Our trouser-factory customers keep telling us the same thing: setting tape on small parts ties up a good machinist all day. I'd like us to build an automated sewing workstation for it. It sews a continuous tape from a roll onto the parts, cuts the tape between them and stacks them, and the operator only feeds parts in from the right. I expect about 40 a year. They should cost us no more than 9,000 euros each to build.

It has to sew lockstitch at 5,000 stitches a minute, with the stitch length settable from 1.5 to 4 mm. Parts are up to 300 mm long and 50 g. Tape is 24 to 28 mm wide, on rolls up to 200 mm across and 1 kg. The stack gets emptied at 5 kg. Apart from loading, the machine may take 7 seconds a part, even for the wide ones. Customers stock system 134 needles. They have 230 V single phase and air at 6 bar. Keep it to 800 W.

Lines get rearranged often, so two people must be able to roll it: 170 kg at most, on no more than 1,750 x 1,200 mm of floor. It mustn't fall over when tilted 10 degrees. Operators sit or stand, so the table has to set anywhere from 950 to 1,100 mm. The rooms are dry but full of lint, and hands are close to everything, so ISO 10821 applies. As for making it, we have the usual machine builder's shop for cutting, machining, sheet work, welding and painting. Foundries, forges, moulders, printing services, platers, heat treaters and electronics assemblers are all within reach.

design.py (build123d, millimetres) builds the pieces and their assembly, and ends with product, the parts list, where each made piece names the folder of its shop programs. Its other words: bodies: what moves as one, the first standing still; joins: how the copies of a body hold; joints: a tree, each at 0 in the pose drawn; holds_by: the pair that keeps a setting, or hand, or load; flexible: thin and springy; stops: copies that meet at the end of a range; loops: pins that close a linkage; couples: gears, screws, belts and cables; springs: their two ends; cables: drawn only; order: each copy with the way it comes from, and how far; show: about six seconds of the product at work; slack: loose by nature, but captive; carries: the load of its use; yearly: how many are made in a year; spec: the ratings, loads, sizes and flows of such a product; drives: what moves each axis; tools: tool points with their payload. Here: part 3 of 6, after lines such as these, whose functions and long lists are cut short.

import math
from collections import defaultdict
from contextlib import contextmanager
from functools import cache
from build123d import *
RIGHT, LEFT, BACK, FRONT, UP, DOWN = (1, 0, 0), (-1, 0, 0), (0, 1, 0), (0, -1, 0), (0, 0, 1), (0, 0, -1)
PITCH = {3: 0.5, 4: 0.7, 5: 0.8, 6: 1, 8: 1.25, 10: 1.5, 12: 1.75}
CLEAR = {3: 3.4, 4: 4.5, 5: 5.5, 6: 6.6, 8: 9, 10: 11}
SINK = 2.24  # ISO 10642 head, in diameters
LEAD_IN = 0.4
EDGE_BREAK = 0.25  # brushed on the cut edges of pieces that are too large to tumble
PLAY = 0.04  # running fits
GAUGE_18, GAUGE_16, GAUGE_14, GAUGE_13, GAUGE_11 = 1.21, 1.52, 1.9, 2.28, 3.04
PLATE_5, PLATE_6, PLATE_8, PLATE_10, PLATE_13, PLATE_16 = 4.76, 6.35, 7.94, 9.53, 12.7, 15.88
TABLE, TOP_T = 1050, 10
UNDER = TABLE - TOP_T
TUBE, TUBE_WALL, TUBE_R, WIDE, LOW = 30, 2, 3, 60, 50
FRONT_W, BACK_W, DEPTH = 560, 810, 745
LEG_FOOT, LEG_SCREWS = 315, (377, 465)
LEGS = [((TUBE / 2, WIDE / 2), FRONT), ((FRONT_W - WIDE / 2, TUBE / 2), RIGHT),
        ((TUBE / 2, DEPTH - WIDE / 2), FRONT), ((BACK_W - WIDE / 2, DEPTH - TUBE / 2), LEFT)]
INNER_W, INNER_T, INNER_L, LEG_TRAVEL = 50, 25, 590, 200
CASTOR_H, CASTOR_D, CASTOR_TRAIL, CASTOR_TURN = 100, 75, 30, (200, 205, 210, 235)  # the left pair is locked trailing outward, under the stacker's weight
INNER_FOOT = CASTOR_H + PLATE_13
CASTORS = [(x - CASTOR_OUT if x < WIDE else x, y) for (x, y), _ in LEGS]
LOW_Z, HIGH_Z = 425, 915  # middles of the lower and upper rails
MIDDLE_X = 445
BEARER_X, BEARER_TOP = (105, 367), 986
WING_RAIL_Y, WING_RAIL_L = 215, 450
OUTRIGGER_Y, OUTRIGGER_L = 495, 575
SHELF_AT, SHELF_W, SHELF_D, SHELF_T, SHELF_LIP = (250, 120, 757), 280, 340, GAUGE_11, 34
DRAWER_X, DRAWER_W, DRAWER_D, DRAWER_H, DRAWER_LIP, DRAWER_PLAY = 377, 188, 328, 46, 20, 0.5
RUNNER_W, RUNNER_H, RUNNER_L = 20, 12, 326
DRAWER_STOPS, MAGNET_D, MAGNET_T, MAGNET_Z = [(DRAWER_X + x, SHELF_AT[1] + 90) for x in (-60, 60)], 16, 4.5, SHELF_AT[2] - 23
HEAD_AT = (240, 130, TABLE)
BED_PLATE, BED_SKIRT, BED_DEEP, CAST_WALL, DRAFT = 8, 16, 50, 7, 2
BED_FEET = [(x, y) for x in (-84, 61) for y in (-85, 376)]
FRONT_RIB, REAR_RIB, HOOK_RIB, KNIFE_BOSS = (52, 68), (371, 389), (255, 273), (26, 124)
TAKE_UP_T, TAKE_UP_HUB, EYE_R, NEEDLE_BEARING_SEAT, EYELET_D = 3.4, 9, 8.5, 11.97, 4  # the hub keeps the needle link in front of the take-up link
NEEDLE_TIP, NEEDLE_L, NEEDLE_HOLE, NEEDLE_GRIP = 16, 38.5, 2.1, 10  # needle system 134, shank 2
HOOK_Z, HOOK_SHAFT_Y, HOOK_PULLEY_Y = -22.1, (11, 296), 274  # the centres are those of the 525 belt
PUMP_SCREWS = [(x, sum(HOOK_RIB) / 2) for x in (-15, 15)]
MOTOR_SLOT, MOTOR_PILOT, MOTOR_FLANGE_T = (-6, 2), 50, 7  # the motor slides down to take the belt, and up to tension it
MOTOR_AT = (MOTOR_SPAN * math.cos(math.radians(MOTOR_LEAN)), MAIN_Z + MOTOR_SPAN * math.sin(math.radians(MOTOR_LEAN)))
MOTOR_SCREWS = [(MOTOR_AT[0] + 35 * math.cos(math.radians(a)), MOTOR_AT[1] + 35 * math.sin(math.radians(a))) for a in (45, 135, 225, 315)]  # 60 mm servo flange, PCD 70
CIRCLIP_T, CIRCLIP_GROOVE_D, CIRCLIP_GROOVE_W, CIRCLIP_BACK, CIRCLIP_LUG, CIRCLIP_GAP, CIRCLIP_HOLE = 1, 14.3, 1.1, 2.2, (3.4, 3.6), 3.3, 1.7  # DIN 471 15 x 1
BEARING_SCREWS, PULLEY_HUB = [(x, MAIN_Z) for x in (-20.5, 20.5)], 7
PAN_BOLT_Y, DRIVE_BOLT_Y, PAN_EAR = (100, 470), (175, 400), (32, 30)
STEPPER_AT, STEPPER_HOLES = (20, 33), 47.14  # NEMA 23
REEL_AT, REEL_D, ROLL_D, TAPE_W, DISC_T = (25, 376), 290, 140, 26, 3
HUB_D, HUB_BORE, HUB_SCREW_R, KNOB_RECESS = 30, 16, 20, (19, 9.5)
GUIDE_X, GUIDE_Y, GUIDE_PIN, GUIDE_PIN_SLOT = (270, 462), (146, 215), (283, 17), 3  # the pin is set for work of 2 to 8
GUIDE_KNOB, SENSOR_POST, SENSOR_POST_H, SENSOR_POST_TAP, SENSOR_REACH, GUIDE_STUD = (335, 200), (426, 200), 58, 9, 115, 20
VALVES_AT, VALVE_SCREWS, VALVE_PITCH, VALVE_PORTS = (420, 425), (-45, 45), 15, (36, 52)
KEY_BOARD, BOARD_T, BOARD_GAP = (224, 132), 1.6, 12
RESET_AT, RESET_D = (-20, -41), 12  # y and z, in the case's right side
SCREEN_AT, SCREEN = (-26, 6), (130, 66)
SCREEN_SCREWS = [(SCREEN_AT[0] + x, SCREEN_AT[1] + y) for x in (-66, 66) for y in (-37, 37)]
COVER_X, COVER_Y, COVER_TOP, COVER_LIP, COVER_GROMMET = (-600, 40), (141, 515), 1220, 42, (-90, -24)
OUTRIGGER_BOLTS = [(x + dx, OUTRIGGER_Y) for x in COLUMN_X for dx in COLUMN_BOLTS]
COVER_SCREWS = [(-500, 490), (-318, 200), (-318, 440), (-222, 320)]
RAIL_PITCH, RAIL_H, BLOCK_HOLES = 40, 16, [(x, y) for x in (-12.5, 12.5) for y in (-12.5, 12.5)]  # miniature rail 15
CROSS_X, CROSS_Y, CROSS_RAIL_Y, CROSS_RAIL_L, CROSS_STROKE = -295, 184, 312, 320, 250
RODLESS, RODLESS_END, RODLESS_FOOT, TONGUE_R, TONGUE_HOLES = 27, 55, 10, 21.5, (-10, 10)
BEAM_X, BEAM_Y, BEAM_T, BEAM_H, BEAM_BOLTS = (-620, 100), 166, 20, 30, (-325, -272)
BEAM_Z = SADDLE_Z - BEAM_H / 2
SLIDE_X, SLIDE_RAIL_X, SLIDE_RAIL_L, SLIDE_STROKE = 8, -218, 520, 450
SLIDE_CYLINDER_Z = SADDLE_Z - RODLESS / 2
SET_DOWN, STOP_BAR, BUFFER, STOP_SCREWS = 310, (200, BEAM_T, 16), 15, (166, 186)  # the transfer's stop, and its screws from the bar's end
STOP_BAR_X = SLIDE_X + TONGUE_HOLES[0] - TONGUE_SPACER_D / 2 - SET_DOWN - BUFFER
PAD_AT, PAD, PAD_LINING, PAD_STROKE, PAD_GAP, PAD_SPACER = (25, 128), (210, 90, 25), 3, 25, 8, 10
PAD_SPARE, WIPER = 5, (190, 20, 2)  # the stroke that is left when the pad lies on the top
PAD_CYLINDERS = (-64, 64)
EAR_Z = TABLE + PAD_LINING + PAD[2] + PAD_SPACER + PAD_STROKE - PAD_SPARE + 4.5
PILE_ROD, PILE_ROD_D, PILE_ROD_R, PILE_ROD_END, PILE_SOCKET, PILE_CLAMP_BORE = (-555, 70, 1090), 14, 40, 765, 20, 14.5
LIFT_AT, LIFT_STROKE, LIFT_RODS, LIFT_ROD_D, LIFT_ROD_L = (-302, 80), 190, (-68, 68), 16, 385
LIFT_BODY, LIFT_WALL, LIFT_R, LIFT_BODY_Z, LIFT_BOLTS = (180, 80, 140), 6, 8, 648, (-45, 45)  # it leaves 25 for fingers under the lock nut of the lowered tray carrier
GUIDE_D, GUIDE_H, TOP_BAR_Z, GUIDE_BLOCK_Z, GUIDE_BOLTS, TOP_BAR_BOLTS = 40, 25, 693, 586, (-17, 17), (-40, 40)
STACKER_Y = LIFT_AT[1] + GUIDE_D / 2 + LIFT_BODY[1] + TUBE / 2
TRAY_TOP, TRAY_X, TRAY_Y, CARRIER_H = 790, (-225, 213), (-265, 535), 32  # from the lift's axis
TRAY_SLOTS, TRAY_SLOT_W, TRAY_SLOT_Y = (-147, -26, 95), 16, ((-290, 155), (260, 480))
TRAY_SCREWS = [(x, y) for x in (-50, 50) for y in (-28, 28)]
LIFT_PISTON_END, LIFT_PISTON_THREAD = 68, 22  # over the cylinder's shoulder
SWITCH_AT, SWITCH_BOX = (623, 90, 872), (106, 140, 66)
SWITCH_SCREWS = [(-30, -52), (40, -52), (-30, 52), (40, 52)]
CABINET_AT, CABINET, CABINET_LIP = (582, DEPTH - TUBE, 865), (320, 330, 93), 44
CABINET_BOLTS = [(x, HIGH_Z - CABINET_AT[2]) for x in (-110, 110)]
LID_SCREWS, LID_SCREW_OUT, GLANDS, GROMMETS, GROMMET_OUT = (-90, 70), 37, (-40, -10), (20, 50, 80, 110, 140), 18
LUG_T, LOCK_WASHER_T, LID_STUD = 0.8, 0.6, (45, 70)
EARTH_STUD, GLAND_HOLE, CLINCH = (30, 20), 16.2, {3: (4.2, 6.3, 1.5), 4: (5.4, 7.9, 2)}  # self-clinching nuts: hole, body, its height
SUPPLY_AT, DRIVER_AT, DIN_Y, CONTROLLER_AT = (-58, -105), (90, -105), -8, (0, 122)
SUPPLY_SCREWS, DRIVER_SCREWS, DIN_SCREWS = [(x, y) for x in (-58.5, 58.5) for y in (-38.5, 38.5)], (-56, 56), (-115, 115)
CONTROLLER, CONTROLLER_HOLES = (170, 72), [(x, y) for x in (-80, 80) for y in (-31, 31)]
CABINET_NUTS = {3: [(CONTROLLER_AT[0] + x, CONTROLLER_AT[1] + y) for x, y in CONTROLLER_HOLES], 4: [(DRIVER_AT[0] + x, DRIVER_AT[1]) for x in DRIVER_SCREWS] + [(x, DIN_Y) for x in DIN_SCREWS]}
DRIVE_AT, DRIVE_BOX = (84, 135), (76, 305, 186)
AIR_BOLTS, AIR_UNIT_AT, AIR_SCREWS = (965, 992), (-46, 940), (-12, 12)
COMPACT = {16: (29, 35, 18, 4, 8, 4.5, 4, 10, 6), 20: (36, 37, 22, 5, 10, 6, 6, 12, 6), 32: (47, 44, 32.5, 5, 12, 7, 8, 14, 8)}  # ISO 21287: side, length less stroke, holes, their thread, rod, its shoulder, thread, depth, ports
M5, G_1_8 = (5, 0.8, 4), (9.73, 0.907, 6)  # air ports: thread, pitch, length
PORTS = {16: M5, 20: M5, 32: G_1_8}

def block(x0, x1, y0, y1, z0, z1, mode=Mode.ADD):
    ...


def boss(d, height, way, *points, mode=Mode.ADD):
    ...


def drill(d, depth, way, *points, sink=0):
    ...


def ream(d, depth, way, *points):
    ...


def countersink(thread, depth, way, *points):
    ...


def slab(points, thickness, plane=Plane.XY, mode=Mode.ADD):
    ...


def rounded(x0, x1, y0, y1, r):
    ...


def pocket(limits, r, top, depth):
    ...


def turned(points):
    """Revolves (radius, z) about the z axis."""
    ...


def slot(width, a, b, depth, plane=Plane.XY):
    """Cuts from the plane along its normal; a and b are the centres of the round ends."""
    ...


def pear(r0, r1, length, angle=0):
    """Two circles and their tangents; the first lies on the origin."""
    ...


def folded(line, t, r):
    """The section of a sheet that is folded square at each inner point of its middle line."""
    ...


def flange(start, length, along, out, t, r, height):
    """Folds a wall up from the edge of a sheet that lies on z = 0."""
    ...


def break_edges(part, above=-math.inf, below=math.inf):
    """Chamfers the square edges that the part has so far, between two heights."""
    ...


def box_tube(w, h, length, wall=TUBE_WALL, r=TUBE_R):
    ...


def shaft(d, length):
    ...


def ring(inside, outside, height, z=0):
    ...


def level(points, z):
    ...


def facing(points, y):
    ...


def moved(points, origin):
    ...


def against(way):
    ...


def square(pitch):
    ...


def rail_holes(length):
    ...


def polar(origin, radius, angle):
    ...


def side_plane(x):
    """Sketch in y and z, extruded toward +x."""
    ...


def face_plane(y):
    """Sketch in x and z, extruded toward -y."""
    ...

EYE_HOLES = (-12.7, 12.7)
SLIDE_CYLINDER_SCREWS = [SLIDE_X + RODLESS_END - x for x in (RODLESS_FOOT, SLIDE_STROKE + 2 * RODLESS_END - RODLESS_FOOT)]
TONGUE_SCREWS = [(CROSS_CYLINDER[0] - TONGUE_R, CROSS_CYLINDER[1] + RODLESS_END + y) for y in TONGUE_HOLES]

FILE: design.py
def make_transfer_cover(brushed=True):
    t, (x0, x1), (y0, y1) = GAUGE_16, COVER_X, COVER_Y
    with BuildPart() as part:
        slab(folded([(y0 + t / 2, -COVER_LIP), (y0 + t / 2, -t / 2), (y1 - t / 2, -t / 2), (y1 - t / 2, -14)], t, 2), x1 - x0, side_plane(x0))
        if brushed:
            break_edges(part)
        drill(CLEAR[4], t, DOWN, *level(COVER_SCREWS, 0))
        drill(16, t, BACK, *facing([COVER_GROMMET], y0))
    return part.part


def make_saddle():
    t = PLATE_16
    with BuildPart() as part:
        block(-40, 35.5, -20, 40, 0, t)
        countersink(3, t, UP, *level(BLOCK_HOLES, 0))
        countersink(4, t, UP, *level(moved(TONGUE_SCREWS, (-CROSS_X, -CROSS_Y)), 0))
        drill(5, t, UP, *[(x - CROSS_X, BEAM_Y + BEAM_T / 2 - CROSS_Y, 0) for x in BEAM_BOLTS])
    return part.part


def make_beam():
    with BuildPart() as part:
        block(*BEAM_X, 0, BEAM_T, -BEAM_H / 2, BEAM_H / 2)
        chamfer(part.faces().filter_by(Axis.X).edges(), EDGE_BREAK)
        drill(3, 8, BACK, *[(SLIDE_RAIL_X + x, 0, 0) for x in rail_holes(SLIDE_RAIL_L)])
        drill(4, 10, FRONT, *[(x, BEAM_T, SLIDE_CYLINDER_Z - BEAM_Z) for x in SLIDE_CYLINDER_SCREWS])
        countersink(5, BEAM_H, UP, *[(x, BEAM_T / 2, -BEAM_H / 2) for x in BEAM_BOLTS])
        drill(6, 14, UP, *[(STOP_BAR_X - x, BEAM_T / 2, -BEAM_H / 2) for x in STOP_SCREWS])
    return part.part


STOP_BAR_TRAVEL = SLIDE_STROKE - SET_DOWN
STOP_BAR_SLOT = (-STOP_SCREWS[1] + 0.3, STOP_BAR_TRAVEL - STOP_SCREWS[0] - 0.3)


def make_stop_bar():  # sets where the pad leaves the part
    length, width, height = STOP_BAR
    with BuildPart() as part:
        block(-length, 0, -width / 2, width / 2, 0, height)
        slot(CLEAR[6], *[(x, 0) for x in STOP_BAR_SLOT], height)
        drill(4, 11, LEFT, (0, 0, height / 2))
    return part.part


def make_pad_carrier():
    t, ear, y = GAUGE_11, EAR_Z - BEAM_Z, PAD_AT[1] - BEAM_Y + RAIL_H
    tongue = SLIDE_CYLINDER_Z - TONGUE_R - BEAM_Z
    with BuildPart() as part:
        slab(folded([(-t / 2, 18), (-t / 2, ear - t / 2), (y - 16, ear - t / 2)], t, 3), 160, side_plane(-80))
        slab([(-48, ear - 10), (48, ear - 10), (48, tongue - 7, 4), (-48, tongue - 7, 4)], 50, face_plane(1), Mode.SUBTRACT)
        drill(CLEAR[3], t, FRONT, *facing(BLOCK_HOLES, 0))
        drill(CLEAR[4], t, FRONT, *[(x, 0, tongue) for x in TONGUE_HOLES])
        for x in PAD_CYLINDERS:
            drill(10, t, DOWN, (x, y, ear))
            drill(CLEAR[4], t, DOWN, *level(moved(square(COMPACT[16][2])[:2], (x, y)), ear))
    return part.part


def make_pad():
    w, d, h = PAD
    with BuildPart() as part:
        slab(rounded(-w / 2, w / 2, -d / 2, d / 2, 8), h)
        countersink(4, h, UP, *[(SLIDE_X + x - PAD_AT[0], 0, 0) for x in PAD_CYLINDERS])
    return part.part


def make_pad_lining():
    with BuildPart() as part:
        slab(rounded(1 - PAD[0] / 2, PAD[0] / 2 - 1, 1 - PAD[1] / 2, PAD[1] / 2 - 1, 7), PAD_LINING)
    return part.part


def make_wiper():  # on the second stroke it sweeps what is left of a wide part off the wing
    length, height, t = WIPER
    with BuildPart() as part:
        block(-length / 2, length / 2, 0, height, 0, t)
    return part.part


PILE_PATH = [(0, 0, PILE_ROD_END - PILE_ROD[2]), (0, 0, 0), (0, OUTRIGGER_Y - TUBE / 2 + PILE_SOCKET - 1 - PILE_ROD[1], 0)]


def make_pile_rod():
    with BuildPart() as part:
        with BuildLine() as path:
            FilletPolyline(*PILE_PATH, radius=PILE_ROD_R)
        with BuildSketch(Plane.XY.offset(PILE_PATH[0][2])):
            Circle(PILE_ROD_D / 2)
            Circle(PILE_ROD_D / 2 - 2, mode=Mode.SUBTRACT)
        sweep(path=path.wire())
    return part.part


def make_sensor_clamp():
    with BuildPart() as part:
        block(-12.5, 12.5, -18, 18, -17, 13)
        drill(PILE_CLAMP_BORE, 36, BACK, (0, -18, 0), sink=PILE_CLAMP_BORE + 1)  # it slides over the rod's coat
        drill(5, 13, DOWN, (0, 0, 13))
        drill(3, 6, UP, *[(0, y, -17) for y in EYE_HOLES])
    return part.part


# ---- Stacker
LIFT_FACE_BOLTS = [(x, TOP_BAR_Z + GUIDE_H / 2) for x in TOP_BAR_BOLTS] + [(x + dx, GUIDE_BLOCK_Z + GUIDE_H / 2) for x in LIFT_RODS for dx in GUIDE_BOLTS]


def make_lift_body():
    w, d, h = LIFT_BODY
    with BuildPart() as part:
        box_tube(h, d, w, LIFT_WALL, LIFT_R)
        drill(5, LIFT_WALL, FRONT, *[(z - LIFT_BODY_Z, d / 2, x + w / 2) for x, z in LIFT_FACE_BOLTS])
        drill(CLEAR[8], LIFT_WALL, BACK, *[(z, -d / 2, w / 2) for z in LIFT_BOLTS])
    return part.part


def make_top_bar():
    with BuildPart() as part:
        block(-LIFT_BODY[0] / 2, LIFT_BODY[0] / 2, -GUIDE_D / 2, GUIDE_D / 2, 0, GUIDE_H)
        ream(22, GUIDE_H, DOWN, *[(x, 0, GUIDE_H) for x in LIFT_RODS])
        drill(22, GUIDE_H, UP, (0, 0, 0))  # M22 x 1.5, ISO 6432 nose
        drill(CLEAR[5], GUIDE_D, BACK, *[(x, -GUIDE_D / 2, GUIDE_H / 2) for x in TOP_BAR_BOLTS])
    return part.part


def make_guide_block():
    with BuildPart() as part:
        block(-25, 25, -GUIDE_D / 2, GUIDE_D / 2, 0, GUIDE_H)
        ream(22, GUIDE_H, DOWN, (0, 0, GUIDE_H))
        drill(CLEAR[5], GUIDE_D, BACK, *[(x, -GUIDE_D / 2, GUIDE_H / 2) for x in GUIDE_BOLTS])
    return part.part


def make_lift_rod():
    with BuildPart() as part:
        shaft(LIFT_ROD_D, LIFT_ROD_L)
        drill(8, 20, DOWN, (0, 0, LIFT_ROD_L))
    return part.part


def make_tray_carrier():
    with BuildPart() as part:
        block(-85, 85, -40, 40, 0, CARRIER_H)
        drill(10, CARRIER_H, UP, (0, 0, 0))  # M10 x 1.25
        countersink(8, CARRIER_H, DOWN, *[(x, 0, CARRIER_H) for x in LIFT_RODS])
        drill(6, 14, DOWN, *level(TRAY_SCREWS, CARRIER_H))
    return part.part


def make_tray():
    with BuildPart() as part:
        slab([(TRAY_X[0], TRAY_Y[0], 5), (TRAY_X[1], TRAY_Y[0], 25), (TRAY_X[1], TRAY_Y[1], 25), (TRAY_X[0], TRAY_Y[1], 5)], TOP_T)
        with BuildSketch():
            for y0, y1 in TRAY_SLOT_Y:
                with Locations(*[(x, (y0 + y1) / 2) for x in TRAY_SLOTS]):
                    SlotOverall(y1 - y0, TRAY_SLOT_W, rotation=90)
        extrude(amount=TOP_T, mode=Mode.SUBTRACT)
        countersink(6, TOP_T, DOWN, *level(TRAY_SCREWS, TOP_T))
    return part.part


# ---- Cabinet; z points out of its back wall
def make_cabinet(brushed=True):
    (w, h, d), t, r = CABINET, GAUGE_14, 2
    x, y = w / 2 - r - t, h / 2 - r - t
    with BuildPart() as part:
        block(-x, x, -y, y, 0, t)
        for s in (-1, 1):
            flange((0.5 - x, s * y, 0), 2 * x - 1, RIGHT, (0, s, 0), t, r, d)
            flange((s * x, 0.5 - y, 0), 2 * y - 1, BACK, (s, 0, 0), t, r, CABINET_LIP)
        if brushed:
            break_edges(part, above=r + t)
        for s in (-1, 1):
            drill(CLINCH[4][0], t, (-s, 0, 0), *[(s * w / 2, dy, LID_SCREW_OUT) for dy in LID_SCREWS])
        drill(16, t, RIGHT, *[(-w / 2, dy, GROMMET_OUT) for dy in GROMMETS])
        drill(GLAND_HOLE, t, RIGHT, *[(-w / 2, dy, GROMMET_OUT) for dy in GLANDS])
        drill(CLEAR[5], t, LEFT, (w / 2, *EARTH_STUD))
        drill(CLEAR[6], t, DOWN, *level(CABINET_BOLTS, t))
        drill(CLEAR[3], t, DOWN, *level(moved(SUPPLY_SCREWS, SUPPLY_AT), t))
        for d, points in CABINET_NUTS.items():
            drill(CLINCH[d][0], t, DOWN, *level(points, t))
    return part.part


def make_cabinet_lid(brushed=True):
    (w, h, d), t = CABINET, GAUGE_14
    x, edge = (w + t) / 2, LID_SCREW_OUT - 7
    with BuildPart() as part:
        slab(folded([(-x, edge), (-x, d + t / 2), (x, d + t / 2), (x, edge)], t, 2), h, face_plane(h / 2))
        with BuildSketch(side_plane(-w / 2)):  # vents
            with Locations((-120, 60), (120, 60)):
                with GridLocations(10, 1, 5, 1):
                    SlotOverall(36, 4, rotation=90)
        extrude(amount=-t, mode=Mode.SUBTRACT)
        if brushed:
            break_edges(part)
        for s in (-1, 1):
            drill(CLEAR[4], t, (s, 0, 0), *[(s * w / 2, y, LID_SCREW_OUT) for y in LID_SCREWS])
        drill(CLEAR[5], t, LEFT, (-w / 2, *LID_STUD))
    return part.part


def make_controller_board():
    with BuildPart() as part:
        block(-CONTROLLER[0] / 2, CONTROLLER[0] / 2, -CONTROLLER[1] / 2, CONTROLLER[1] / 2, 0, BOARD_T)
        drill(3.2, BOARD_T, DOWN, *level(CONTROLLER_HOLES, BOARD_T))
    return part.part


# ---- Standard screws, nuts and washers
CAP_HEADS = {3: (5.5, 2.5), 4: (7, 3), 5: (8.5, 4), 6: (10, 5), 8: (13, 6)}  # ISO 4762: head, key
BUTTON_HEADS = {3: (5.7, 1.65, 2), 4: (7.6, 2.2, 2.5), 5: (9.5, 2.75, 3)}  # ISO 7380: head, height, key
NUTS = {3: (5.5, 2.4), 4: (7, 3.2), 5: (8, 4.7), 6: (10, 5.2), 8: (13, 6.8)}  # ISO 4032: across flats, height

SMALL_KEYS = {3: (2, 1.5), 4: (2.5, 2), 5: (3, 2.5), 6: (4, 3), 8: (5, 4)}  # countersunk screw, set screw


def hexagon(flats, height, z=0, mode=Mode.ADD):
    with BuildSketch(Plane.XY.offset(z)) as sketch:
        RegularPolygon(flats / 2, 6, major_radius=False)
    extrude(sketch.sketch, amount=height, mode=mode)


def shank(d, length):
    tip = 0.6 * PITCH[d]
    return [(0, -length), (d / 2 - tip, -length), (d / 2, tip - length)]


def make_cap_screw(d, length):
    head, key = CAP_HEADS[d]
    with BuildPart() as part:
        turned([*shank(d, length), (d / 2, 0), (head / 2, 0), (head / 2, 0.9 * d), (head / 2 - 0.1 * d, d), (0, d)])
        hexagon(key, -0.55 * d, d, Mode.SUBTRACT)
    return part.part


def make_button_screw(d, length):
    head, height, key = BUTTON_HEADS[d]
    with BuildPart() as part:
        turned([*shank(d, length), (d / 2, 0), (head / 2, 0), (head / 2, 0.15 * height), (0.4 * head, 0.65 * height), (0.22 * head, height), (0, height)])
        hexagon(key, -0.6 * height, height, Mode.SUBTRACT)
    return part.part


def make_countersunk_screw(d, length):
    head = SINK * d / 2
    with BuildPart() as part:
        turned([*shank(d, length), (d / 2, d / 2 - head), (head, 0), (0, 0)])
        hexagon(SMALL_KEYS[d][0], -0.44 * d, 0, Mode.SUBTRACT)
    return part.part


def make_set_screw(d, length):
    with BuildPart() as part:
        turned([*shank(d, length), (d / 2, 0), (0, 0)])
        hexagon(SMALL_KEYS[d][1], -0.45 * d, 0, Mode.SUBTRACT)
    return part.part


def make_hexagon_bolt(d, length):
    with BuildPart() as part:
        turned([*shank(d, length), (d / 2, 0), (0, 0)])
        hexagon(NUTS[d][0], 0.66 * d)
    return part.part


SHOULDER_THREADS = {5: (4, 7), 6: (5, 9.5), 10: (8, 13)}  # ISO 7379: thread, its length


def make_shoulder_screw(d, length):
    (thread, reach), r = SHOULDER_THREADS[d], (d - PLAY) / 2
    length += 0.1  # the standard's shoulder is 0 to 0.25 over its name
    with BuildPart() as part:
        turned([*shank(thread, reach), (thread / 2, 0), (r, 0), (r, length), (0.8 * d, length), (0.8 * d, length + 0.75 * d), (0, length + 0.75 * d)])
        hexagon(d / 2, -d / 2, length + 0.75 * d, Mode.SUBTRACT)
    return part.part


def make_thin_nut(d, flats, height):
    with BuildPart() as part:
        hexagon(flats, height)
        drill(d, height, UP, (0, 0, 0))
    return part.part


def make_nut(d):
    return make_thin_nut(d, *NUTS[d])


def make_clinch_nut(d):
    hole, body, height = CLINCH[d]
    with BuildPart() as part:
        turned([(d / 2, -0.9), (hole / 2, -0.9), (hole / 2, 0), (body / 2, 0), (body / 2, height), (d / 2, height)])
    return part.part


def make_sleeve(inside, outside, height):
    with BuildPart() as part:
        ring(inside, outside, height)
    return part.part


def make_bush(inside, outside, height):
    a, b, c = (inside + PLAY) / 2, outside / 2, LEAD_IN
    with BuildPart() as part:
        turned([(a + c, 0), (b - c, 0), (b, c), (b, height - c), (b - c, height), (a + c, height), (a, height - c), (a, c)])
    return part.part


def make_bearing_ring(bore, outside, width, inner=False):
    split = bore + 0.32 * (outside - bore)
    return make_sleeve(bore, split, width) if inner else make_sleeve(split + 0.1, outside, width)


def make_eyelet():
    r = EYELET_D / 2
    with BuildPart() as part:
        turned([(1, -TAKE_UP_T, 0.4), (r, -TAKE_UP_T), (r, 0), (r + 0.8, 0), (r + 0.8, 0.8), (1, 0.8, 0.6)])
    return part.part


def make_pot_magnet():
    with BuildPart() as part:
        turned([*shank(3, 7), (1.5, 0), (MAGNET_D / 2, 0), (MAGNET_D / 2, MAGNET_T), (0, MAGNET_T)])
    return part.part


def make_buffer():
    with BuildPart() as part:
        turned([*shank(4, 10), (2, 0), (BUFFER / 2, 0), (BUFFER / 2, BUFFER, 1), (0, BUFFER)])
    return part.part


def make_lock_nut():
    with BuildPart() as part:
        turned([(4, 0), (8, 0), (8, 2), (15, 2), (15, 8), (4, 8)])
    return part.part


def make_pin(d, length):
    with BuildPart() as part:
        shaft(d, length)
    return part.part


def make_circlip():
    r, (wide, high) = CIRCLIP_GROOVE_D / 2, CIRCLIP_LUG
    across = (CIRCLIP_GAP + wide) / 2
    down = math.sqrt((r + high - CIRCLIP_HOLE) ** 2 - across ** 2)
    with BuildPart() as part:
        with BuildSketch() as flat:
            with Locations((0, 0.2 * CIRCLIP_BACK)):
                Circle(r + 0.8 * CIRCLIP_BACK)  # the ring thins toward its lugs
            with Locations((-across, -0.6 * r), (across, -0.6 * r)):
                Rectangle(wide, r + high, align=(Align.CENTER, Align.MAX))
            Circle(r + high, mode=Mode.INTERSECT)
            Circle(r, mode=Mode.SUBTRACT)
            Rectangle(CIRCLIP_GAP, r + 2 * high, align=(Align.CENTER, Align.MAX), mode=Mode.SUBTRACT)
            fillet(flat.vertices(), 0.3)
            with Locations((-across, -down), (across, -down)):
                Circle(CIRCLIP_HOLE / 2, mode=Mode.SUBTRACT)  # for the pliers
        extrude(amount=CIRCLIP_T)
    return part.part


def make_collar(d, thread):
    with BuildPart() as part:
        ring(d, 2 * d, d)
        drill(thread, d, LEFT, (d, 0, d / 2))
    return part.part


def make_knurled_nut():
    with BuildPart() as part:
        turned([(2, 0), (4, 0), (4, 5.2), (8, 5.2), (8, 9.2), (2, 9.2)])
    return part.part


def make_board_spacer():
    with BuildPart() as part:
        hexagon(5.5, 8)
        boss(3, 5, DOWN, (0, 0, 0))
        drill(3, 6, DOWN, (0, 0, 8))
    return part.part


def make_hole_plug():
    with BuildPart() as part:
        turned([(0, -7), (5.5, -7), (6, -6), (6, 0), (7.5, 0), (7.5, 1), (5, 2), (0, 2)])
    return part.part


def make_grommet():
    with BuildPart() as part:
        turned([(6, -2), (10, -2), (10, 0), (8, 0), (8, GAUGE_14), (9.2, GAUGE_14), (9.2, GAUGE_14 + 0.8), (7.5, GAUGE_14 + 2.5), (6, GAUGE_14 + 2.5)])
    return part.part


def make_cable_gland():
    with BuildPart() as part:
        turned([(0, -7), (7.3, -7), (8, -6.3), (8, 0), (9.1, 0), (9.1, 23, 2.5), (0, 23)])
        hexagon(19, 4.5, 1)
        hexagon(19, 8, 6.5)
        drill(10, 30, UP, (0, 0, -7))
    return part.part


def make_ring_terminal():
    with BuildPart() as part:
        boss(9.5, LUG_T, UP, (0, 0, 0))
        block(0, 9, -1.7, 1.7, 0, LUG_T)
        boss(4.9, 10.5, RIGHT, (7.3, 0, 2.5))
        drill(5.3, LUG_T, UP, (0, 0, 0))
    return part.part


FITTING_H, ELBOW_AXIS, ELBOW_REACH = 16.7, 12, 18.5  # push-in fittings for hose 4


def make_air_fitting(port, flats):
    d, _, length = port
    with BuildPart() as part:
        turned([(0, -length), (d / 2, -length), (d / 2, 0), (4.9, 0), (4.9, 14.5), (3, 14.5), (3, 15.6), (4, 15.6), (4, FITTING_H), (0, FITTING_H)])
        hexagon(flats, 4)
    return part.part


def make_air_elbow(*ways):
    with BuildPart() as part:
        boss(M5[0], M5[2], DOWN, (0, 0, 0))
        hexagon(8, 4)
        turned([(0, 4), (5.25, 4), (5.25, ELBOW_AXIS + 5.25, 2), (0, ELBOW_AXIS + 5.25)])
        for way in ways:
            boss(9.8, ELBOW_REACH - 2.2, way, (0, 0, ELBOW_AXIS))
            boss(8, ELBOW_REACH, way, (0, 0, ELBOW_AXIS))
    return part.part


def make_clamp_knob():
    with BuildPart() as part:
        turned([*shank(5, GUIDE_STUD), (2.5, 0), (7, 0), (7, 34), (18, 38), (18, 52), (13, 58), (0, 58)])
        with Locations((0, 0, 47)):
            with PolarLocations(21, 6):
                Cylinder(6, 26, mode=Mode.SUBTRACT)
    return part.part


# ---- Castors
def make_castor_head():
    with BuildPart() as part:
        turned([(0, -9.9), (8.5, -9.9), (8.5, -7.9), (6, -7.9), (6, -5), (22, -5), (22, -2), (20, 0), (6, 0), (6, 24), (5, 25), (0, 25)])
    return part.part


def make_castor_fork():
    axle = CASTOR_D / 2 - CASTOR_H
    with BuildPart() as part:
        ring(12.2, 44, 2.5, -7.7)
        for y in (-14.5, 17):
            slab([(-15, -5.2), (-15, -14, 8), (CASTOR_TRAIL - 4, axle - 16, 9), (CASTOR_TRAIL + 14, axle - 4, 8), (CASTOR_TRAIL + 8, -19), (15, -5.2)], 2.5, face_plane(y))
        slab([(24, -19), (50, -19), (80, -24), (80, -21), (50, -16), (24, -16)], 29, face_plane(14.5))  # brake pedal
        boss(8, 34, BACK, (CASTOR_TRAIL, -17, axle))
        for way in (FRONT, BACK):
            boss(13, 3, way, (CASTOR_TRAIL, 17 * way[1], axle))
    return part.part


def make_castor_wheel():
    r = CASTOR_D / 2
    with BuildPart() as part:
        turned([(4.1, -14.3), (9, -14.3), (9, -6), (r - 10, -6), (r - 10, -12.5), (r, -12.5, 5), (r, 12.5, 5), (r - 10, 12.5), (r - 10, 6), (9, 6), (9, 14.3), (4.1, 14.3)])
    return part.part


# ---- Cylinders, rails, belts and motors
def make_compact_body(bore, stroke, through=False):
    side, dead, holes, thread, rod, _, _, _, ports = COMPACT[bore]
    length, half = dead + stroke, side / 2
    with BuildPart() as part:
        slab(rounded(-half, half, -half, half, side / 10), length)
        for x in (-half, half):
            block(x - 2, x + 2, -2.5, 2.5, 2 * ports, length - 2 * ports, Mode.SUBTRACT)  # sensor grooves
        drill(CLEAR[thread] if through else thread - PITCH[thread] + 0.1, length, UP, *level(square(holes), 0))
        if not through:
            drill(thread, 2 * thread, UP, *level(square(holes), 0))
            drill(thread, 2 * thread, DOWN, *level(square(holes), length))
        drill(PORTS[bore][0], PORTS[bore][2] + 0.5, BACK, (0, -half, ports), (0, -half, length - ports))
        drill(rod + 0.1, length - 2 * ports, DOWN, (0, 0, length))
        drill(bore - 2, stroke + 6, UP, (0, 0, 2 * ports))
    return part.part


def make_compact_rod(bore, stroke):
    _, dead, _, _, rod, shoulder, thread, depth, ports = COMPACT[bore]
    top = dead + stroke + shoulder
    with BuildPart() as part:
        boss(rod, top - 2 * ports, UP, (0, 0, 2 * ports))
        boss(bore - 2.1, 6, UP, (0, 0, 2 * ports))
        drill(thread, depth, DOWN, (0, 0, top))
    return part.part


LIFT_PORTS = [(0, -15, z) for z in (-8.5, -LIFT_STROKE - 55.5)]


def make_lift_cylinder_body():
    end = -LIFT_STROKE - 64
    with BuildPart() as part:
        turned([(5.05, 22), (11, 22), (11, 0), (15, 0), (15, -17), (13.25, -17), (13.25, end + 17), (15, end + 17), (15, end), (11, end), (11, end - 22), (0, end - 22),
                (0, end + 17), (12.5, end + 17), (12.5, end + 29 + LIFT_STROKE), (5.05, end + 29 + LIFT_STROKE)])
        drill(G_1_8[0], G_1_8[2] + 0.5, BACK, *LIFT_PORTS)
    return part.part


def make_lift_cylinder_rod():
    end = -LIFT_STROKE - 47
    with BuildPart() as part:
        turned([(0, end), (12.45, end), (12.45, end + 12), (5, end + 12), (5, LIFT_PISTON_END - 1), (4, LIFT_PISTON_END), (0, LIFT_PISTON_END)])
    return part.part


RODLESS_SINK = 4.5


def rodless_ports(stroke):
    return [(x, -RODLESS / 2, RODLESS / 2) for x in (18, stroke + 2 * RODLESS_END - 18)]


def make_rodless_body(stroke):
    length, half = stroke + 2 * RODLESS_END, RODLESS / 2
    with BuildPart() as part:
        slab(rounded(-half, half, 0, RODLESS, 2), length, side_plane(0))
        drill(16, stroke + 60, RIGHT, (RODLESS_END - 30, 0, 12.5))
        block(RODLESS_END - 21, length - RODLESS_END + 21, 0, half, 8.9, 16.1, Mode.SUBTRACT)
        for d, depth in ((CLEAR[4], RODLESS), (8, RODLESS_SINK)):
            drill(d, depth, DOWN, (RODLESS_FOOT, 0, RODLESS), (length - RODLESS_FOOT, 0, RODLESS))
        drill(M5[0], M5[2] + 0.5, BACK, *rodless_ports(stroke))
    return part.part


def make_rodless_slider():
    with BuildPart() as part:
        boss(15.9, 60, RIGHT, (-30, 0, 12.5))
        block(-20, 20, 0, TONGUE_R + 5.5, 9, 16)
        drill(4, 7, UP, *[(x, TONGUE_R, 9) for x in TONGUE_HOLES])
    return part.part


RAIL_SECTION = [(-7.5, 0), (7.5, 0), (7.5, 5), (6.3, 6), (6.3, 7), (7.5, 8), (7.5, 10), (-7.5, 10), (-7.5, 8), (-6.3, 7), (-6.3, 6), (-7.5, 5)]


def make_rail(length):
    with BuildPart() as part:
        slab(RAIL_SECTION, length, side_plane(-length / 2))
        drill(3.5, 10, DOWN, *[(x, 0, 10) for x in rail_holes(length)])
        drill(6, 4.5, DOWN, *[(x, 0, 10) for x in rail_holes(length)])
    return part.part


def make_rail_block():
    with BuildPart() as part:
        block(-29.4, 29.4, -16, 16, 4, RAIL_H)
        slab([(y + math.copysign(0.03, y), z + 0.03 * (z == 10)) for y, z in RAIL_SECTION], 60, side_plane(-30), Mode.SUBTRACT)
        drill(3, 4.5, DOWN, *level(BLOCK_HOLES, RAIL_H))
    return part.part


BELTS = {"T5": (5, 10, 0.42, 1.2), "HTD 3M": (3, 9, 0.38, 1.2)}  # pitch, width, pitch line above the tips, tooth depth


def pulley_r(form, teeth):
    return teeth * BELTS[form][0] / (2 * math.pi) - BELTS[form][2]


def make_pulley(form, teeth, bore, hub, keyed=False):
    (_, width, _, deep), r = BELTS[form], pulley_r(form, teeth)
    corners = [polar((0, 0), radius, (k + share) * 360 / teeth) for k in range(teeth) for share, radius in ((0, r), (0.36, r), (0.5, r - deep), (0.86, r - deep))]
    with BuildPart() as part:
        slab(corners, width + 2, Plane.XY.offset(PULLEY_HUB + 1))
        boss(2 * r + 5, 1, UP, (0, 0, PULLEY_HUB), (0, 0, PULLEY_HUB + width + 3))
        boss(hub, PULLEY_HUB, UP, (0, 0, 0))
        drill(bore, PULLEY_HUB + width + 4, UP, (0, 0, 0))
        drill(4, hub / 2, LEFT, (hub / 2, 0, PULLEY_HUB / 2))
        if keyed:
            block(-bore / 2 - 2.3, 0, -2.52, 2.52, 0, PULLEY_HUB + width + 4, Mode.SUBTRACT)
    return part.part


def make_belt(form, teeth, other, span):
    (pitch, width, _, deep), r0, r1 = BELTS[form], pulley_r(form, teeth), pulley_r(form, other)
    s = (r0 - r1) / span
    c = math.sqrt(1 - s * s)
    with BuildPart() as part:
        with BuildSketch() as section:
            add(pear(r0 + 1, r1 + 1, span))
            add(pear(r0, r1, span), mode=Mode.SUBTRACT)
            free = [u for u in range(0, int(span), pitch) if r0 / 2 + 2 < u < span - r1 / 2 - 4]
            with Locations(*[Location((r0 * s + u * c, hand * (r0 * c - u * s)), -hand * math.degrees(math.asin(s))) for u in free for hand in (-1, 1)]):
                Rectangle(0.4 * pitch, 2 * min(deep, 0.9))
        extrude(section.sketch, amount=width)
    return part.part


def make_servo_motor():
    with BuildPart() as part:
        slab([(x, y, 5) for x, y in ((-30, -30), (30, -30), (30, 30), (-30, 30))], 104, Plane.XY.offset(-104))
        for x, y in square(60):
            pocket((x - 10, x + 10, y - 10, y + 10), 4.5, -MOTOR_FLANGE_T, 104 - MOTOR_FLANGE_T)
        boss(59, 34, UP, (0, 0, -138))  # encoder
        boss(MOTOR_PILOT, 3, UP, (0, 0, 0))
        drill(CLEAR[4], MOTOR_FLANGE_T, DOWN, *level(moved(MOTOR_SCREWS, against(MOTOR_AT)), 0))
        drill(14.1, 20, DOWN, (0, 0, 3))
        drill(32, 80, DOWN, (0, 0, -17))
        block(-42, -27, -9, 9, -128, -110)
        block(-42, -29, -9, 9, -100, -82)
    return part.part


def make_servo_rotor():
    with BuildPart() as part:
        turned([(0, -96.9), (15.5, -96.9), (15.5, -17.1), (7, -17.1), (7, 33.5), (6.5, 34), (0, 34)])
        block(-2.5, 2.5, 4, 9, 15, 31)  # key DIN 6885, 5 x 5
    return part.part


def make_stepper_motor():
    with BuildPart() as part:
        slab(rounded(-28.2, 28.2, -28.2, 28.2, 3), 56, Plane.XY.offset(-56))
        for x, y in square(STEPPER_HOLES + 10):
            pocket((x - 10, x + 10, y - 10, y + 10), 5, -5, 51)
        drill(5.1, 5, DOWN, *level(square(STEPPER_HOLES), 0))
        boss(38.1, 1.6, UP, (0, 0, 0))
        drill(6.45, 10, DOWN, (0, 0, 1.6))
        drill(26, 38, DOWN, (0, 0, -8))
    return part.part


def make_stepper_rotor():
    with BuildPart() as part:
        turned([(0, -45.9), (12.7, -45.9), (12.7, -8.1), (3.175, -8.1), (3.175, 21), (0, 21)])
    return part.part


# ---- Sewing parts and the work's supplies
def make_needle():
    with BuildPart() as part:
        turned([(0, 0), (0.5, 2.6), (0.5, NEEDLE_L - 15), (1, NEEDLE_L - 12), (1, NEEDLE_L), (0, NEEDLE_L)])
        drill(0.4, 2, BACK, (0, -1, 3.2))
    return part.part


def make_hook():
    with BuildPart() as part:
        turned([(13.05, 0.8), (15, 0.8), (15, 10), (8, 10), (8, 22), (4, 22), (4, 10.5), (0, 10.5), (0, 8), (13.05, 8), (13.05, 4.55), (13.85, 4.55), (13.85, 2.95), (13.05, 2.95)])
        slab([(-8.6, 0.8), (-5.6, 2.6), (-15, 2.6), (-15, 0.8)], 10, face_plane(-6), Mode.SUBTRACT)  # leaves the point, which passes 1.5 over the eye when the needle has risen 2
        drill(4, 6, LEFT, (8, 0, 16))
        drill(1, 2.5, UP, (0, 0, 8))  # oil way to the race
    return part.part


def make_bobbin_case():
    with BuildPart() as part:
        turned([(0, -10), (2, -10), (2, -9), (13, -9), (13, 3), (13.8, 3), (13.8, 4.5), (13, 4.5), (13, 7.8), (0, 7.8)])
        block(-3, 3, -14, -5, -2.5, 0.8, Mode.SUBTRACT)  # the needle enters here
        block(-2, 2, -14, -10, -9, -5, Mode.SUBTRACT)  # for the position finger
    return part.part


def make_oil_pump():
    y, low = HOOK_RIB[0] - 11, -BED_DEEP
    with BuildPart() as part:
        boss(24, 18, BACK, (0, y - 9, HOOK_Z))
        block(-10, 10, y - 9, y + 9, low - 6, HOOK_Z)
        block(-21, 21, y - 9, HOOK_RIB[1] - 2, low - 6, low)
        boss(10, 96, DOWN, (0, y, low - 6))
        boss(44, 12, DOWN, (0, y, low - 102))  # mesh strainer
        drill(12.1, 18, BACK, (0, y - 9, HOOK_Z))
        drill(18.1, 8.2, BACK, (0, y - 4.1, HOOK_Z))
        drill(CLEAR[4], 6, DOWN, *level(PUMP_SCREWS, low))
    return part.part


def make_pump_rotor():
    with BuildPart() as part:
        turned([(4, -17.5), (8, -17.5), (8, -9.5), (6, -9.5), (6, -4), (9, -4), (9, 4), (6, 4), (6, 9), (4, 9)])
        drill(4, 8, LEFT, (8, 0, -13.5))
    return part.part


def make_tape():
    (pin, high), t = (GUIDE_PIN[0] - HEAD_AT[0], GUIDE_PIN[1]), 1
    edge = lambda s: [(REEL_AT[0] + ROLL_D / 2 - 3.5 + s, REEL_AT[1]), (84 + s, 190), (66 + s, 90), (pin + 10 + s, high)]
    with BuildPart() as part:
        with BuildSketch(face_plane(TAPE_W / 2)):
            with BuildLine():
                for s in (0, t):
                    Spline(*edge(s), tangents=((0, -1), (0, -1)))
                    RadiusArc(edge(s)[-1], (pin, high - 10 - s), 10 + s)
                    Spline((pin, high - 10 - s), (16, t + 0.1 - s), tangents=((-1, 0), (-1, 0)))
                Line(edge(0)[0], edge(t)[0])
                Line((16, t + 0.1), (16, 0.1))
            make_face()
            with Locations(REEL_AT):
                Circle(ROLL_D / 2 - 2)
                Circle(HUB_D / 2 + 0.2, mode=Mode.SUBTRACT)
        extrude(amount=TAPE_W)
    return part.part


def make_thread_cone():
    with BuildPart() as part:
        turned([(5.5, 0), (32, 0), (32, 8), (22, 128), (12, 132), (12, 140), (5.5, 140)])
    return part.part


# ---- Switches, sensors, valves and electrical units
def make_photocell():
    with BuildPart() as part:
        slab(rounded(-16, 16, -5, 17, 2), 11)
        drill(3.2, 11, UP, *[(x, 0, 0) for x in EYE_HOLES])
        drill(6, 0.6, UP, (-4, 12, 0), (4, 12, 0))
    return part.part


def make_reed_switch():
    with BuildPart() as part:
        block(-2, 0.8, -2.5, 2.5, 0, 20)
    return part.part


def make_switch_box():
    w, h, d = SWITCH_BOX
    with BuildPart() as part:
        slab(rounded(-w / 2, w / 2, -h / 2, h / 2, 7), d)
        chamfer(part.faces().sort_by(Axis.Z)[-1].edges(), 3)
        slab(rounded(-w / 2 - 1, w / 2 + 1, -h / 2 - 1, h / 2 + 1, 8), 3, Plane.XY.offset(d - 26))  # the lid's rim
        boss(26, 10, BACK, (-26, h / 2, 24), (30, h / 2, 24))  # glands M20
        boss(20, 22, BACK, (-26, h / 2, 24), (30, h / 2, 24))
        drill(10, 20, FRONT, (-26, h / 2 + 22, 24), (30, h / 2 + 22, 24))
        drill(8, 4, DOWN, *[(x * (w / 2 - 10), y * (h / 2 - 10), d) for x, y in square(2)])
        drill(5, 10, UP, *level(SWITCH_SCREWS, 0))
        drill(8.1, 8, DOWN, (-3, -4, d))
        drill(14, 3.2, DOWN, (-3, -4, d - 8))
    return part.part


def make_switch_plate():
    with BuildPart() as part:
        slab(rounded(-41, 41, -41, 41, 5), 3)
        drill(8.1, 3, UP, (0, 0, 0))
    return part.part


def make_switch_handle():
    with BuildPart() as part:
        turned([(0, -11.1), (6.9, -11.1), (6.9, -8.1), (4, -8.1), (4, 3.2), (33, 3.2), (33, 15), (28, 21), (0, 21)])
        slab(rounded(-36, 36, -7, 7, 5), 22, Plane.XY.offset(12))
    return part.part


def make_stop_body():
    with BuildPart() as part:
        turned([(0, -44), (10, -44), (10, -22), (11, -22), (11, 0), (15, 0), (15, 7), (5.05, 7), (5.05, 0), (8, 0), (8, -7), (0, -7)])
    return part.part


def make_stop_button():
    with BuildPart() as part:
        turned([(0, -3), (7.9, -3), (7.9, 0), (5, 0), (5, 12), (20, 12), (20, 24, 5), (0, 28)])
    return part.part


def make_reset_button():
    r = RESET_D / 2
    with BuildPart() as part:
        turned([(0, -20), (r - 1, -20), (r - 1, -12), (r, -12), (r, 0), (r + 1.5, 0), (r + 1.5, 2), (r - 1, 2), (r - 1, 4, 1), (0, 4)])
    return part.part


VALVES = [VALVE_PITCH * (k - 3.5) for k in range(7)]


def make_valve_terminal():
    with BuildPart() as part:
        block(-66, 66, -25, 25, 0, 24)
        for x in VALVES:
            block(x - 7, x + 7, -23, 23, 24, 62)
        block(VALVES[-1] + 8, 66, -23, 23, 24, 56)  # input block
        boss(9, 6, FRONT, *[(x, -23, z) for x in VALVES for z in VALVE_PORTS])
        drill(5, 10, UP, *[(x, 0, 0) for x in VALVE_SCREWS])
    return part.part


def make_air_unit():
    with BuildPart() as part:
        slab(rounded(-30, 30, -22, 22, 4), 46)
        boss(32, 42, BACK, (-8, 22, 23))  # regulator knob
        boss(36, 70, FRONT, (-8, -22, 23))  # filter bowl
        boss(10, 10, FRONT, (-8, -92, 23))
        block(12, 30, 22, 58, 10, 36)  # dump valve's coil
        boss(38, 16, UP, (-8, 0, 46))  # gauge
        drill(4, 8, UP, *[(x, 0, 0) for x in AIR_SCREWS])
    return part.part


def make_servo_drive():
    w, d, h = DRIVE_BOX
    with BuildPart() as part:
        slab(rounded(-w / 2, w / 2, -h, 0, 4), d, face_plane(d))
        for k in range(6):
            block(w / 2 - 6, w / 2, 12, d - 12, 8 + 12 * k - h, 14 + 12 * k - h, Mode.SUBTRACT)  # cooling fins
        boss(18, 8, FRONT, (0, 0, 20 - h))
        drill(6, 14, DOWN, *[(BEARER_X[0] - DRIVE_AT[0], y - DRIVE_AT[1], 0) for y in DRIVE_BOLT_Y])
    return part.part


def make_power_supply():
    with BuildPart() as part:
        block(-79.5, 79.5, -48.5, 48.5, 0, 30)
        block(-79.5, -62.5, -48.5, 48.5, 16, 30, Mode.SUBTRACT)
        drill(3, 4, UP, *level(SUPPLY_SCREWS, 0))
    return part.part


def make_stepper_driver():
    with BuildPart() as part:
        block(-60, 60, -38, 38, 0, 4)
        block(-51, 51, -38, 32, 4, 34)
        drill(CLEAR[4], 4, UP, *[(x, 0, 0) for x in DRIVER_SCREWS])
    return part.part


def make_din_rail():
    with BuildPart() as part:
        slab([(-17.5, 7.5), (-17.5, 6.5), (-13.5, 6.5), (-13.5, 0), (13.5, 0), (13.5, 6.5), (17.5, 6.5), (17.5, 7.5), (12.5, 7.5), (12.5, 1), (-12.5, 1), (-12.5, 7.5)], 250, side_plane(-125))
        drill(CLEAR[4], 1, UP, *[(x, 0, 0) for x in DIN_SCREWS])
    return part.part


def make_rail_unit(width, height, depth):
    with BuildPart() as part:
        block(0, width, -height / 2, height / 2, 3, depth * 0.7)
        block(0, width, -height / 4, height / 4, 3, depth)
        block(0, width, -17.5, 17.5, 3, 7.5, Mode.SUBTRACT)
    return part.part


def make_display():
    with BuildPart() as part:
        boss(6, 3, UP, *level(moved(SCREEN_SCREWS, (-SCREEN_AT[0], -SCREEN_AT[1])), 0))
        block(-71, 71, -42, 42, 3, BOARD_GAP - GAUGE_16 - 0.3)
        drill(3, 6, UP, *level(moved(SCREEN_SCREWS, (-SCREEN_AT[0], -SCREEN_AT[1])), 0))
    return part.part


def make_key(width, height):
    with BuildPart() as part:
        block(-3, 3, -3, 3, 0, 6)
        slab(rounded(-width / 2, width / 2, -height / 2, height / 2, 1.2), BOARD_GAP - 4.5, Plane.XY.offset(6))
    return part.part


def make_mains_plug():
    with BuildPart() as part:
        turned([(0, -20), (4, -20), (4, 0), (6, 0), (8, -14), (18.5, -28), (18.5, -48), (0, -48)])
        boss(4.8, 19, DOWN, (-9.5, 0, -48), (9.5, 0, -48))  # CEE 7/7
    return part.part


# ---- Where each copy stands, in the order of assembly
places, members, joins, order = defaultdict(list), defaultdict(list, feet=[]), [], []
benches, mouths = [(Location(), "frame", order)], {}
SCREW_NAMES = {"cap": "Cap screw", "button": "Button screw", "sunk": "Countersunk screw", "set": "Set screw", "hex": "Hexagon bolt"}


def seat(point, z_dir=UP, x_dir=None):
    return Location(Plane(origin=point, z_dir=z_dir, x_dir=x_dir or (RIGHT if abs(z_dir[0]) < 0.5 else UP)))


def upright(at, back, angle=0):
    """For a plate in the xz plane whose rear face lies at y = back."""
    x, z = polar((0, 0), 1, angle)
    return seat((at[0], back, at[1]), FRONT, (x, 0, z))


def world(way):
    return [round(v, 6) for v in (Rot(benches[-1][0].orientation) * Pos(way)).position]


def step(copies, way, travel, **how):
    if "path" in how:
        how["path"] = [world(move) for move in how["path"]]
    elif benches[-1][2] and "in_place" not in how:
        how.update({"from": world(way), "travel": travel})
    benches[-1][2].append({"put": copies, **how})


def enter(name, place, on=None, **joined):
    places[name].append(benches[-1][0] * place)
    copy = f"{name}-{len(places[name])}"
    members[on or benches[-1][1]].append(copy)
    joins.extend([copy, other, kind] for kind, others in joined.items() for other in others)
    return copy


def put(name, place, way=UP, travel=60, on=None, how=None, **joined):
    copy = enter(name, place, on, **joined)
    step([copy], way, travel, **(how or {}))
    return copy


def put_all(name, spots, way=UP, travel=60, on=None, how=None, **joined):
    copies = [enter(name, place, on, **joined) for place in spots]
    step(copies, way, travel, **(how or {}))
    return copies


def screws(kind, d, length, way, points, on=None, travel=None, **how):
    """Screws that are driven along way; each point lies under a head."""
    return put_all(f"{SCREW_NAMES[kind]} M{d}x{length}", [seat(point, against(way)) for point in points], against(way), travel or length + 2, on, how)


def set_screw(d, length, way, axis, radius, on=None):
    """A set screw whose tip bears on a shaft of that radius. Like every screw of the head that turns or shakes, it goes in with thread lock."""
    return screws("set", d, length, way, [Vector(axis) - Vector(way) * (radius + length)], on, length + 8)[0]


def pivot(d, length, way, point, on=None):
    """A shoulder screw; its shoulder seats at the point."""
    return put(f"Shoulder screw {d} x {length} long", seat(point, against(way)), against(way), length + SHOULDER_THREADS[d][1] + 2, on)


def nuts(d, way, points, travel=14):
    return put_all(f"Nut M{d}", [seat(point, way) for point in points], way, travel)


def mouth(key, place, point, way, on=None):
    """Notes where a hose or wire ends, and the way that it leaves."""
    at = (benches[-1][0] * place * Pos(point)).position
    mouths[key] = on or benches[-1][1], at, (benches[-1][0] * place * Pos(Vector(point) + Vector(way))).position - at


def air_fitting(key, point, out, name="Air fitting"):
    put(name, seat(point, out), out, 12)
    mouth(key, seat(point, out), (0, 0, FITTING_H), UP)


def air_elbow(key, point, out, toward, onward=None):
    """With a second key, a tee."""
    place = seat(point, out, toward)
    put("Air tee" if onward else "Air elbow", place, out, 12)
    mouth(key, place, (ELBOW_REACH, 0, ELBOW_AXIS), RIGHT)
    if onward:
        mouth(onward, place, (-ELBOW_REACH, 0, ELBOW_AXIS), LEFT)


def earth_terminal(key, point, out, toward):
    """A lug on a lock washer; gives the point where its nut or screw head lies."""
    lug = seat(point, out, toward) * Pos(0, 0, LOCK_WASHER_T)
    put("Lock washer", seat(point, out), out, 14)
    put("Ring terminal", lug, out, 14)
    mouth(key, lug, (17.8, 0, 2.5), RIGHT)
    return (lug * Pos(0, 0, LUG_T)).position


def earth_screw(key, point, toward):
    """Under a face that is masked from the paint."""
    screws("button", 5, 8, UP, [earth_terminal(key, point, DOWN, toward)])


def earth_stud(key, point, inward, wall):
    """The wall round it is masked from the paint."""
    inside = lambda depth: Vector(point) + Vector(inward) * (wall + depth)
    screws("hex", 5, 16, inward, [point])
    put("Lock washer", seat(inside(0), inward), inward, 16)
    nuts(5, inward, [inside(LOCK_WASHER_T)], 16)
    nuts(5, inward, [earth_terminal(key, inside(LOCK_WASHER_T + NUTS[5][1]), inward, BACK)])


def gland(point, out, wall, x_dir=None):
    put("Cable gland", seat(point, out, x_dir), out, 14)
    put("Gland nut", seat(Vector(point) - Vector(out) * wall, against(out), x_dir), against(out), 7)


@contextmanager
def within(place=Location(), on=None):
    base, body, steps = benches[-1]
    benches.append((base * place, on or body, steps))
    yield
    benches.pop()


@contextmanager
def group(name, way=UP, travel=100, place=Location(), on=None, **how):
    base, body, _ = benches[-1]
    benches.append((base * place, on or body, []))
    yield
    order.append({"group": name, "steps": benches.pop()[2]})
    step([f"@{name}"], way, travel, **how)


def compact_cylinder(name, place, way, travel, on, drives, out=0):
    step([enter(f"{name} cylinder", place, on), enter(f"{name} piston", place * Pos(0, 0, out), drives)], way, travel)


def compact_ports(bore, stroke):
    """At the cap end, and at the rod end."""
    side, dead, *_, ports = COMPACT[bore]
    return [(0, -side / 2, z) for z in (ports, dead + stroke - ports)]


def ball_bearing(name, place, way, housing, turns_with, **joined):
    rings = [enter(f"{name} outer ring", place, press=[housing]), enter(f"{name} inner ring", place, turns_with, **joined)]
    step(rings, way, 80)
    return rings[1]


def build_frame():
    """MAG welds, in a jig."""
    half, rear = TUBE / 2, DEPTH - TUBE / 2
    leg = lambda k, *rails, way=UP: put("Leg" if k else "Air leg", seat((*LEGS[k][0], LEG_FOOT), UP, LEGS[k][1]), way, 100, weld=rails)
    cross = lambda name, x, y, z, *to, way=UP, run=RIGHT: put(name, seat((x, y, z), run, UP), way, 100, weld=to)
    along = lambda name, x, y, z, *to, way=UP: cross(name, x, y, z, *to, way=way, run=BACK)
    sleeves = lambda name, tube, way, points: put_all(name, [seat(point, way) for point in points], way, 55, weld=[tube])
    front_left = leg(0)
    sleeves("Rail sleeve", front_left, RIGHT, [(0, WIDE / 2, z) for z in AIR_BOLTS])
    fronts = [cross(name, TUBE, half, z, front_left, way=RIGHT) for name, z in (("Lower front rail", LOW_Z), ("Upper front rail", HIGH_Z))]
    front_right = leg(1, *fronts, way=RIGHT)
    sides = [along("Side rail", half, WIDE, z, front_left, way=BACK) for z in (LOW_Z, UNDER - LOW / 2)]
    back_left = leg(2, *sides, way=BACK)
    backs = [cross(name, TUBE, rear, z, back_left, way=RIGHT) for name, z in (("Lower back rail", LOW_Z), ("Upper back rail", HIGH_Z))]
    sleeves("Rail sleeve", backs[1], FRONT, [(CABINET_AT[0] + x, DEPTH, HIGH_Z) for x, _ in CABINET_BOLTS])
    back_right = leg(3, *backs, way=RIGHT)
    along("Middle rail", MIDDLE_X, TUBE, LOW_Z, fronts[0], backs[0])
    for (at, way), post in zip(LEGS, (front_left, front_right, back_left, back_right)):
        put("Leg cap", seat((*at, UNDER - PLATE_6), UP, way), weld=[post])
    bearers = []
    for x in BEARER_X:
        stubs = [put("Stub", Pos(x, y, HIGH_Z + WIDE / 2), weld=[on]) for y, on in ((half, fronts[1]), (rear, backs[1]))]
        bearers.append(along("Bearer", x, TUBE, BEARER_TOP - half, *stubs))
        sleeves("Rail sleeve", bearers[-1], UP, [(x, y, BEARER_TOP - TUBE) for y in PAN_BOLT_Y + DRIVE_BOLT_Y])
    for _, y in BED_FEET[:2]:
        put("Head strap", Pos(BEARER_X[0], HEAD_AT[1] + y, BEARER_TOP), weld=bearers)
    wings = [cross(name, 0, y, UNDER - half, sides[1], way=LEFT, run=LEFT) for name, y in (("Wing rail", WING_RAIL_Y), ("Outrigger", OUTRIGGER_Y))]
    sleeves("Rail sleeve", wings[1], UP, level(OUTRIGGER_BOLTS, UNDER - TUBE))
    cross("Wing rail", 0, WIDE / 2, UNDER - half, front_left, way=LEFT, run=LEFT)  # under the front of the wing, where people lean
    arm = cross("Stacker arm", 0, STACKER_Y, LOW_Z, sides[0], way=LEFT, run=LEFT)
    post = put("Stacker post", Pos(LIFT_AT[0], STACKER_Y, LOW_Z - LOW / 2), LEFT, weld=[arm])
    sleeves("Post sleeve", post, BACK, [(LIFT_AT[0], STACKER_Y - half, LIFT_BODY_Z + z) for z in LIFT_BOLTS])
    arm = along("Shelf arm", FRONT_W - WIDE + half, TUBE, SHELF_AT[2] + half, front_right, way=BACK)
    with group("shelf", DOWN, 60):
        shelf = put("Shelf", Pos(SHELF_AT), weld=[arm])
        put_all("Clinch nut M4", [seat(at, DOWN) for at in level(DRAWER_STOPS, SHELF_AT[2] - SHELF_T)], DOWN, 10, press=[shelf])
    reach, z = DRAWER_W / 2 + DRAWER_LIP + DRAWER_PLAY + 2, SHELF_AT[2] - SHELF_T
    put("Runner", Pos(DRAWER_X - reach, SHELF_AT[1], z), DOWN, weld=[shelf])
    put("Runner", Pos(DRAWER_X + reach, SHELF_AT[1] + RUNNER_L, z) * Rot(0, 0, 180), DOWN, weld=[shelf])
    put("Switch bracket", Pos(FRONT_W, 0, SWITCH_AT[2]), RIGHT, weld=[front_right])


def build_legs():
    for k, (at, way) in enumerate(LEGS):
        wall = TUBE_WALL - TUBE / 2
        with within(seat((*at, 0), UP, way)):
            with group(f"leg {k + 1}", DOWN, 420, on="feet"):
                tube = put("Inner leg", Pos(0, wall + INNER_T / 2, INNER_FOOT))
                put("Foot plate" if CASTORS[k] == at else "Long foot plate", Pos(0, 0, CASTOR_H), DOWN, weld=[tube])
                put("Nut bar", Pos(0, wall + TUBE_WALL, LEG_SCREWS[0]), UP, 360, "frame")
            put_all("Washer M8", [seat((0, -TUBE / 2, z), FRONT) for z in LEG_SCREWS], FRONT)
            screws("hex", 8, 16, BACK, [(0, -TUBE / 2 - 1.6, z) for z in LEG_SCREWS])
        castor = Pos(*CASTORS[k], CASTOR_H) * Rot(0, 0, CASTOR_TURN[k])
        wheel = castor * seat((CASTOR_TRAIL, 0, CASTOR_D / 2 - CASTOR_H), BACK)
        step([enter("Castor head", castor, "feet"), enter("Castor fork", castor, f"fork {k + 1}"), enter("Castor wheel", wheel, f"wheel {k + 1}")], DOWN, 40)

def build_cabinet():
    t, w = GAUGE_14, CABINET[0]
    with within(seat(CABINET_AT, FRONT)):
        with group("cabinet", UP, 100):
            box = put("Cabinet", Location())
            for y in GROMMETS:
                put("Grommet", seat((-w / 2, y, GROMMET_OUT), RIGHT), LEFT, 20, press=[box])
            for y in GLANDS:
                gland((-w / 2, y, GROMMET_OUT), LEFT, t, BACK)
            for d, points in CABINET_NUTS.items():
                put_all(f"Clinch nut M{d}", [seat(at, DOWN) for at in level(points, 0)], DOWN, 10, press=[box])
            for s in (-1, 1):
                put_all("Clinch nut M4", [seat((s * (w / 2 - t), y, LID_SCREW_OUT), (-s, 0, 0)) for y in LID_SCREWS], (-s, 0, 0), 10, press=[box])
            earth_stud("cabinet earth", (w / 2, *EARTH_STUD), LEFT, t)
            put("Power supply", Pos(*SUPPLY_AT, t), UP, 100)
            screws("button", 3, 5, UP, level(moved(SUPPLY_SCREWS, SUPPLY_AT), 0))
            put("Stepper driver", Pos(*DRIVER_AT, t), UP, 100)
            screws("button", 4, 8, DOWN, [(DRIVER_AT[0] + x, DRIVER_AT[1], t + 4) for x in DRIVER_SCREWS], travel=100)
            din = put("Mounting rail", Pos(0, DIN_Y, t), UP, 100)
            screws("button", 4, 6, DOWN, [(x, DIN_Y, t + 1) for x in DIN_SCREWS])
            for name, x in (("Circuit breaker", -102), ("Mains filter", -62), ("Contactor", -13), ("Terminal row", 36), ("Safety relay", 101)):
                put(name, Pos(x, DIN_Y, t), UP, 100, clamp=[din])
            holes = moved(CONTROLLER_HOLES, CONTROLLER_AT)
            put_all("Board spacer", [Pos(*at, t) for at in holes])
            put("Controller board", Pos(*CONTROLLER_AT, t + 8), UP, 100)
            screws("button", 3, 6, DOWN, level(holes, t + 8 + BOARD_T))
        screws("hex", 6, 40, UP, level(CABINET_BOLTS, -TUBE))
        nuts(6, UP, level(CABINET_BOLTS, t), 100)
        with group("cabinet lid", UP, 80):
            put("Cabinet lid", Location())
            earth_stud("lid earth", (-w / 2 - t, *LID_STUD), RIGHT, t)
        for s in (-1, 1):
            screws("button", 4, 6, (-s, 0, 0), [(s * (w / 2 + t), y, LID_SCREW_OUT) for y in LID_SCREWS])


PAN_BOLTS = [(x, y) for x in BEARER_X for y in PAN_BOLT_Y]
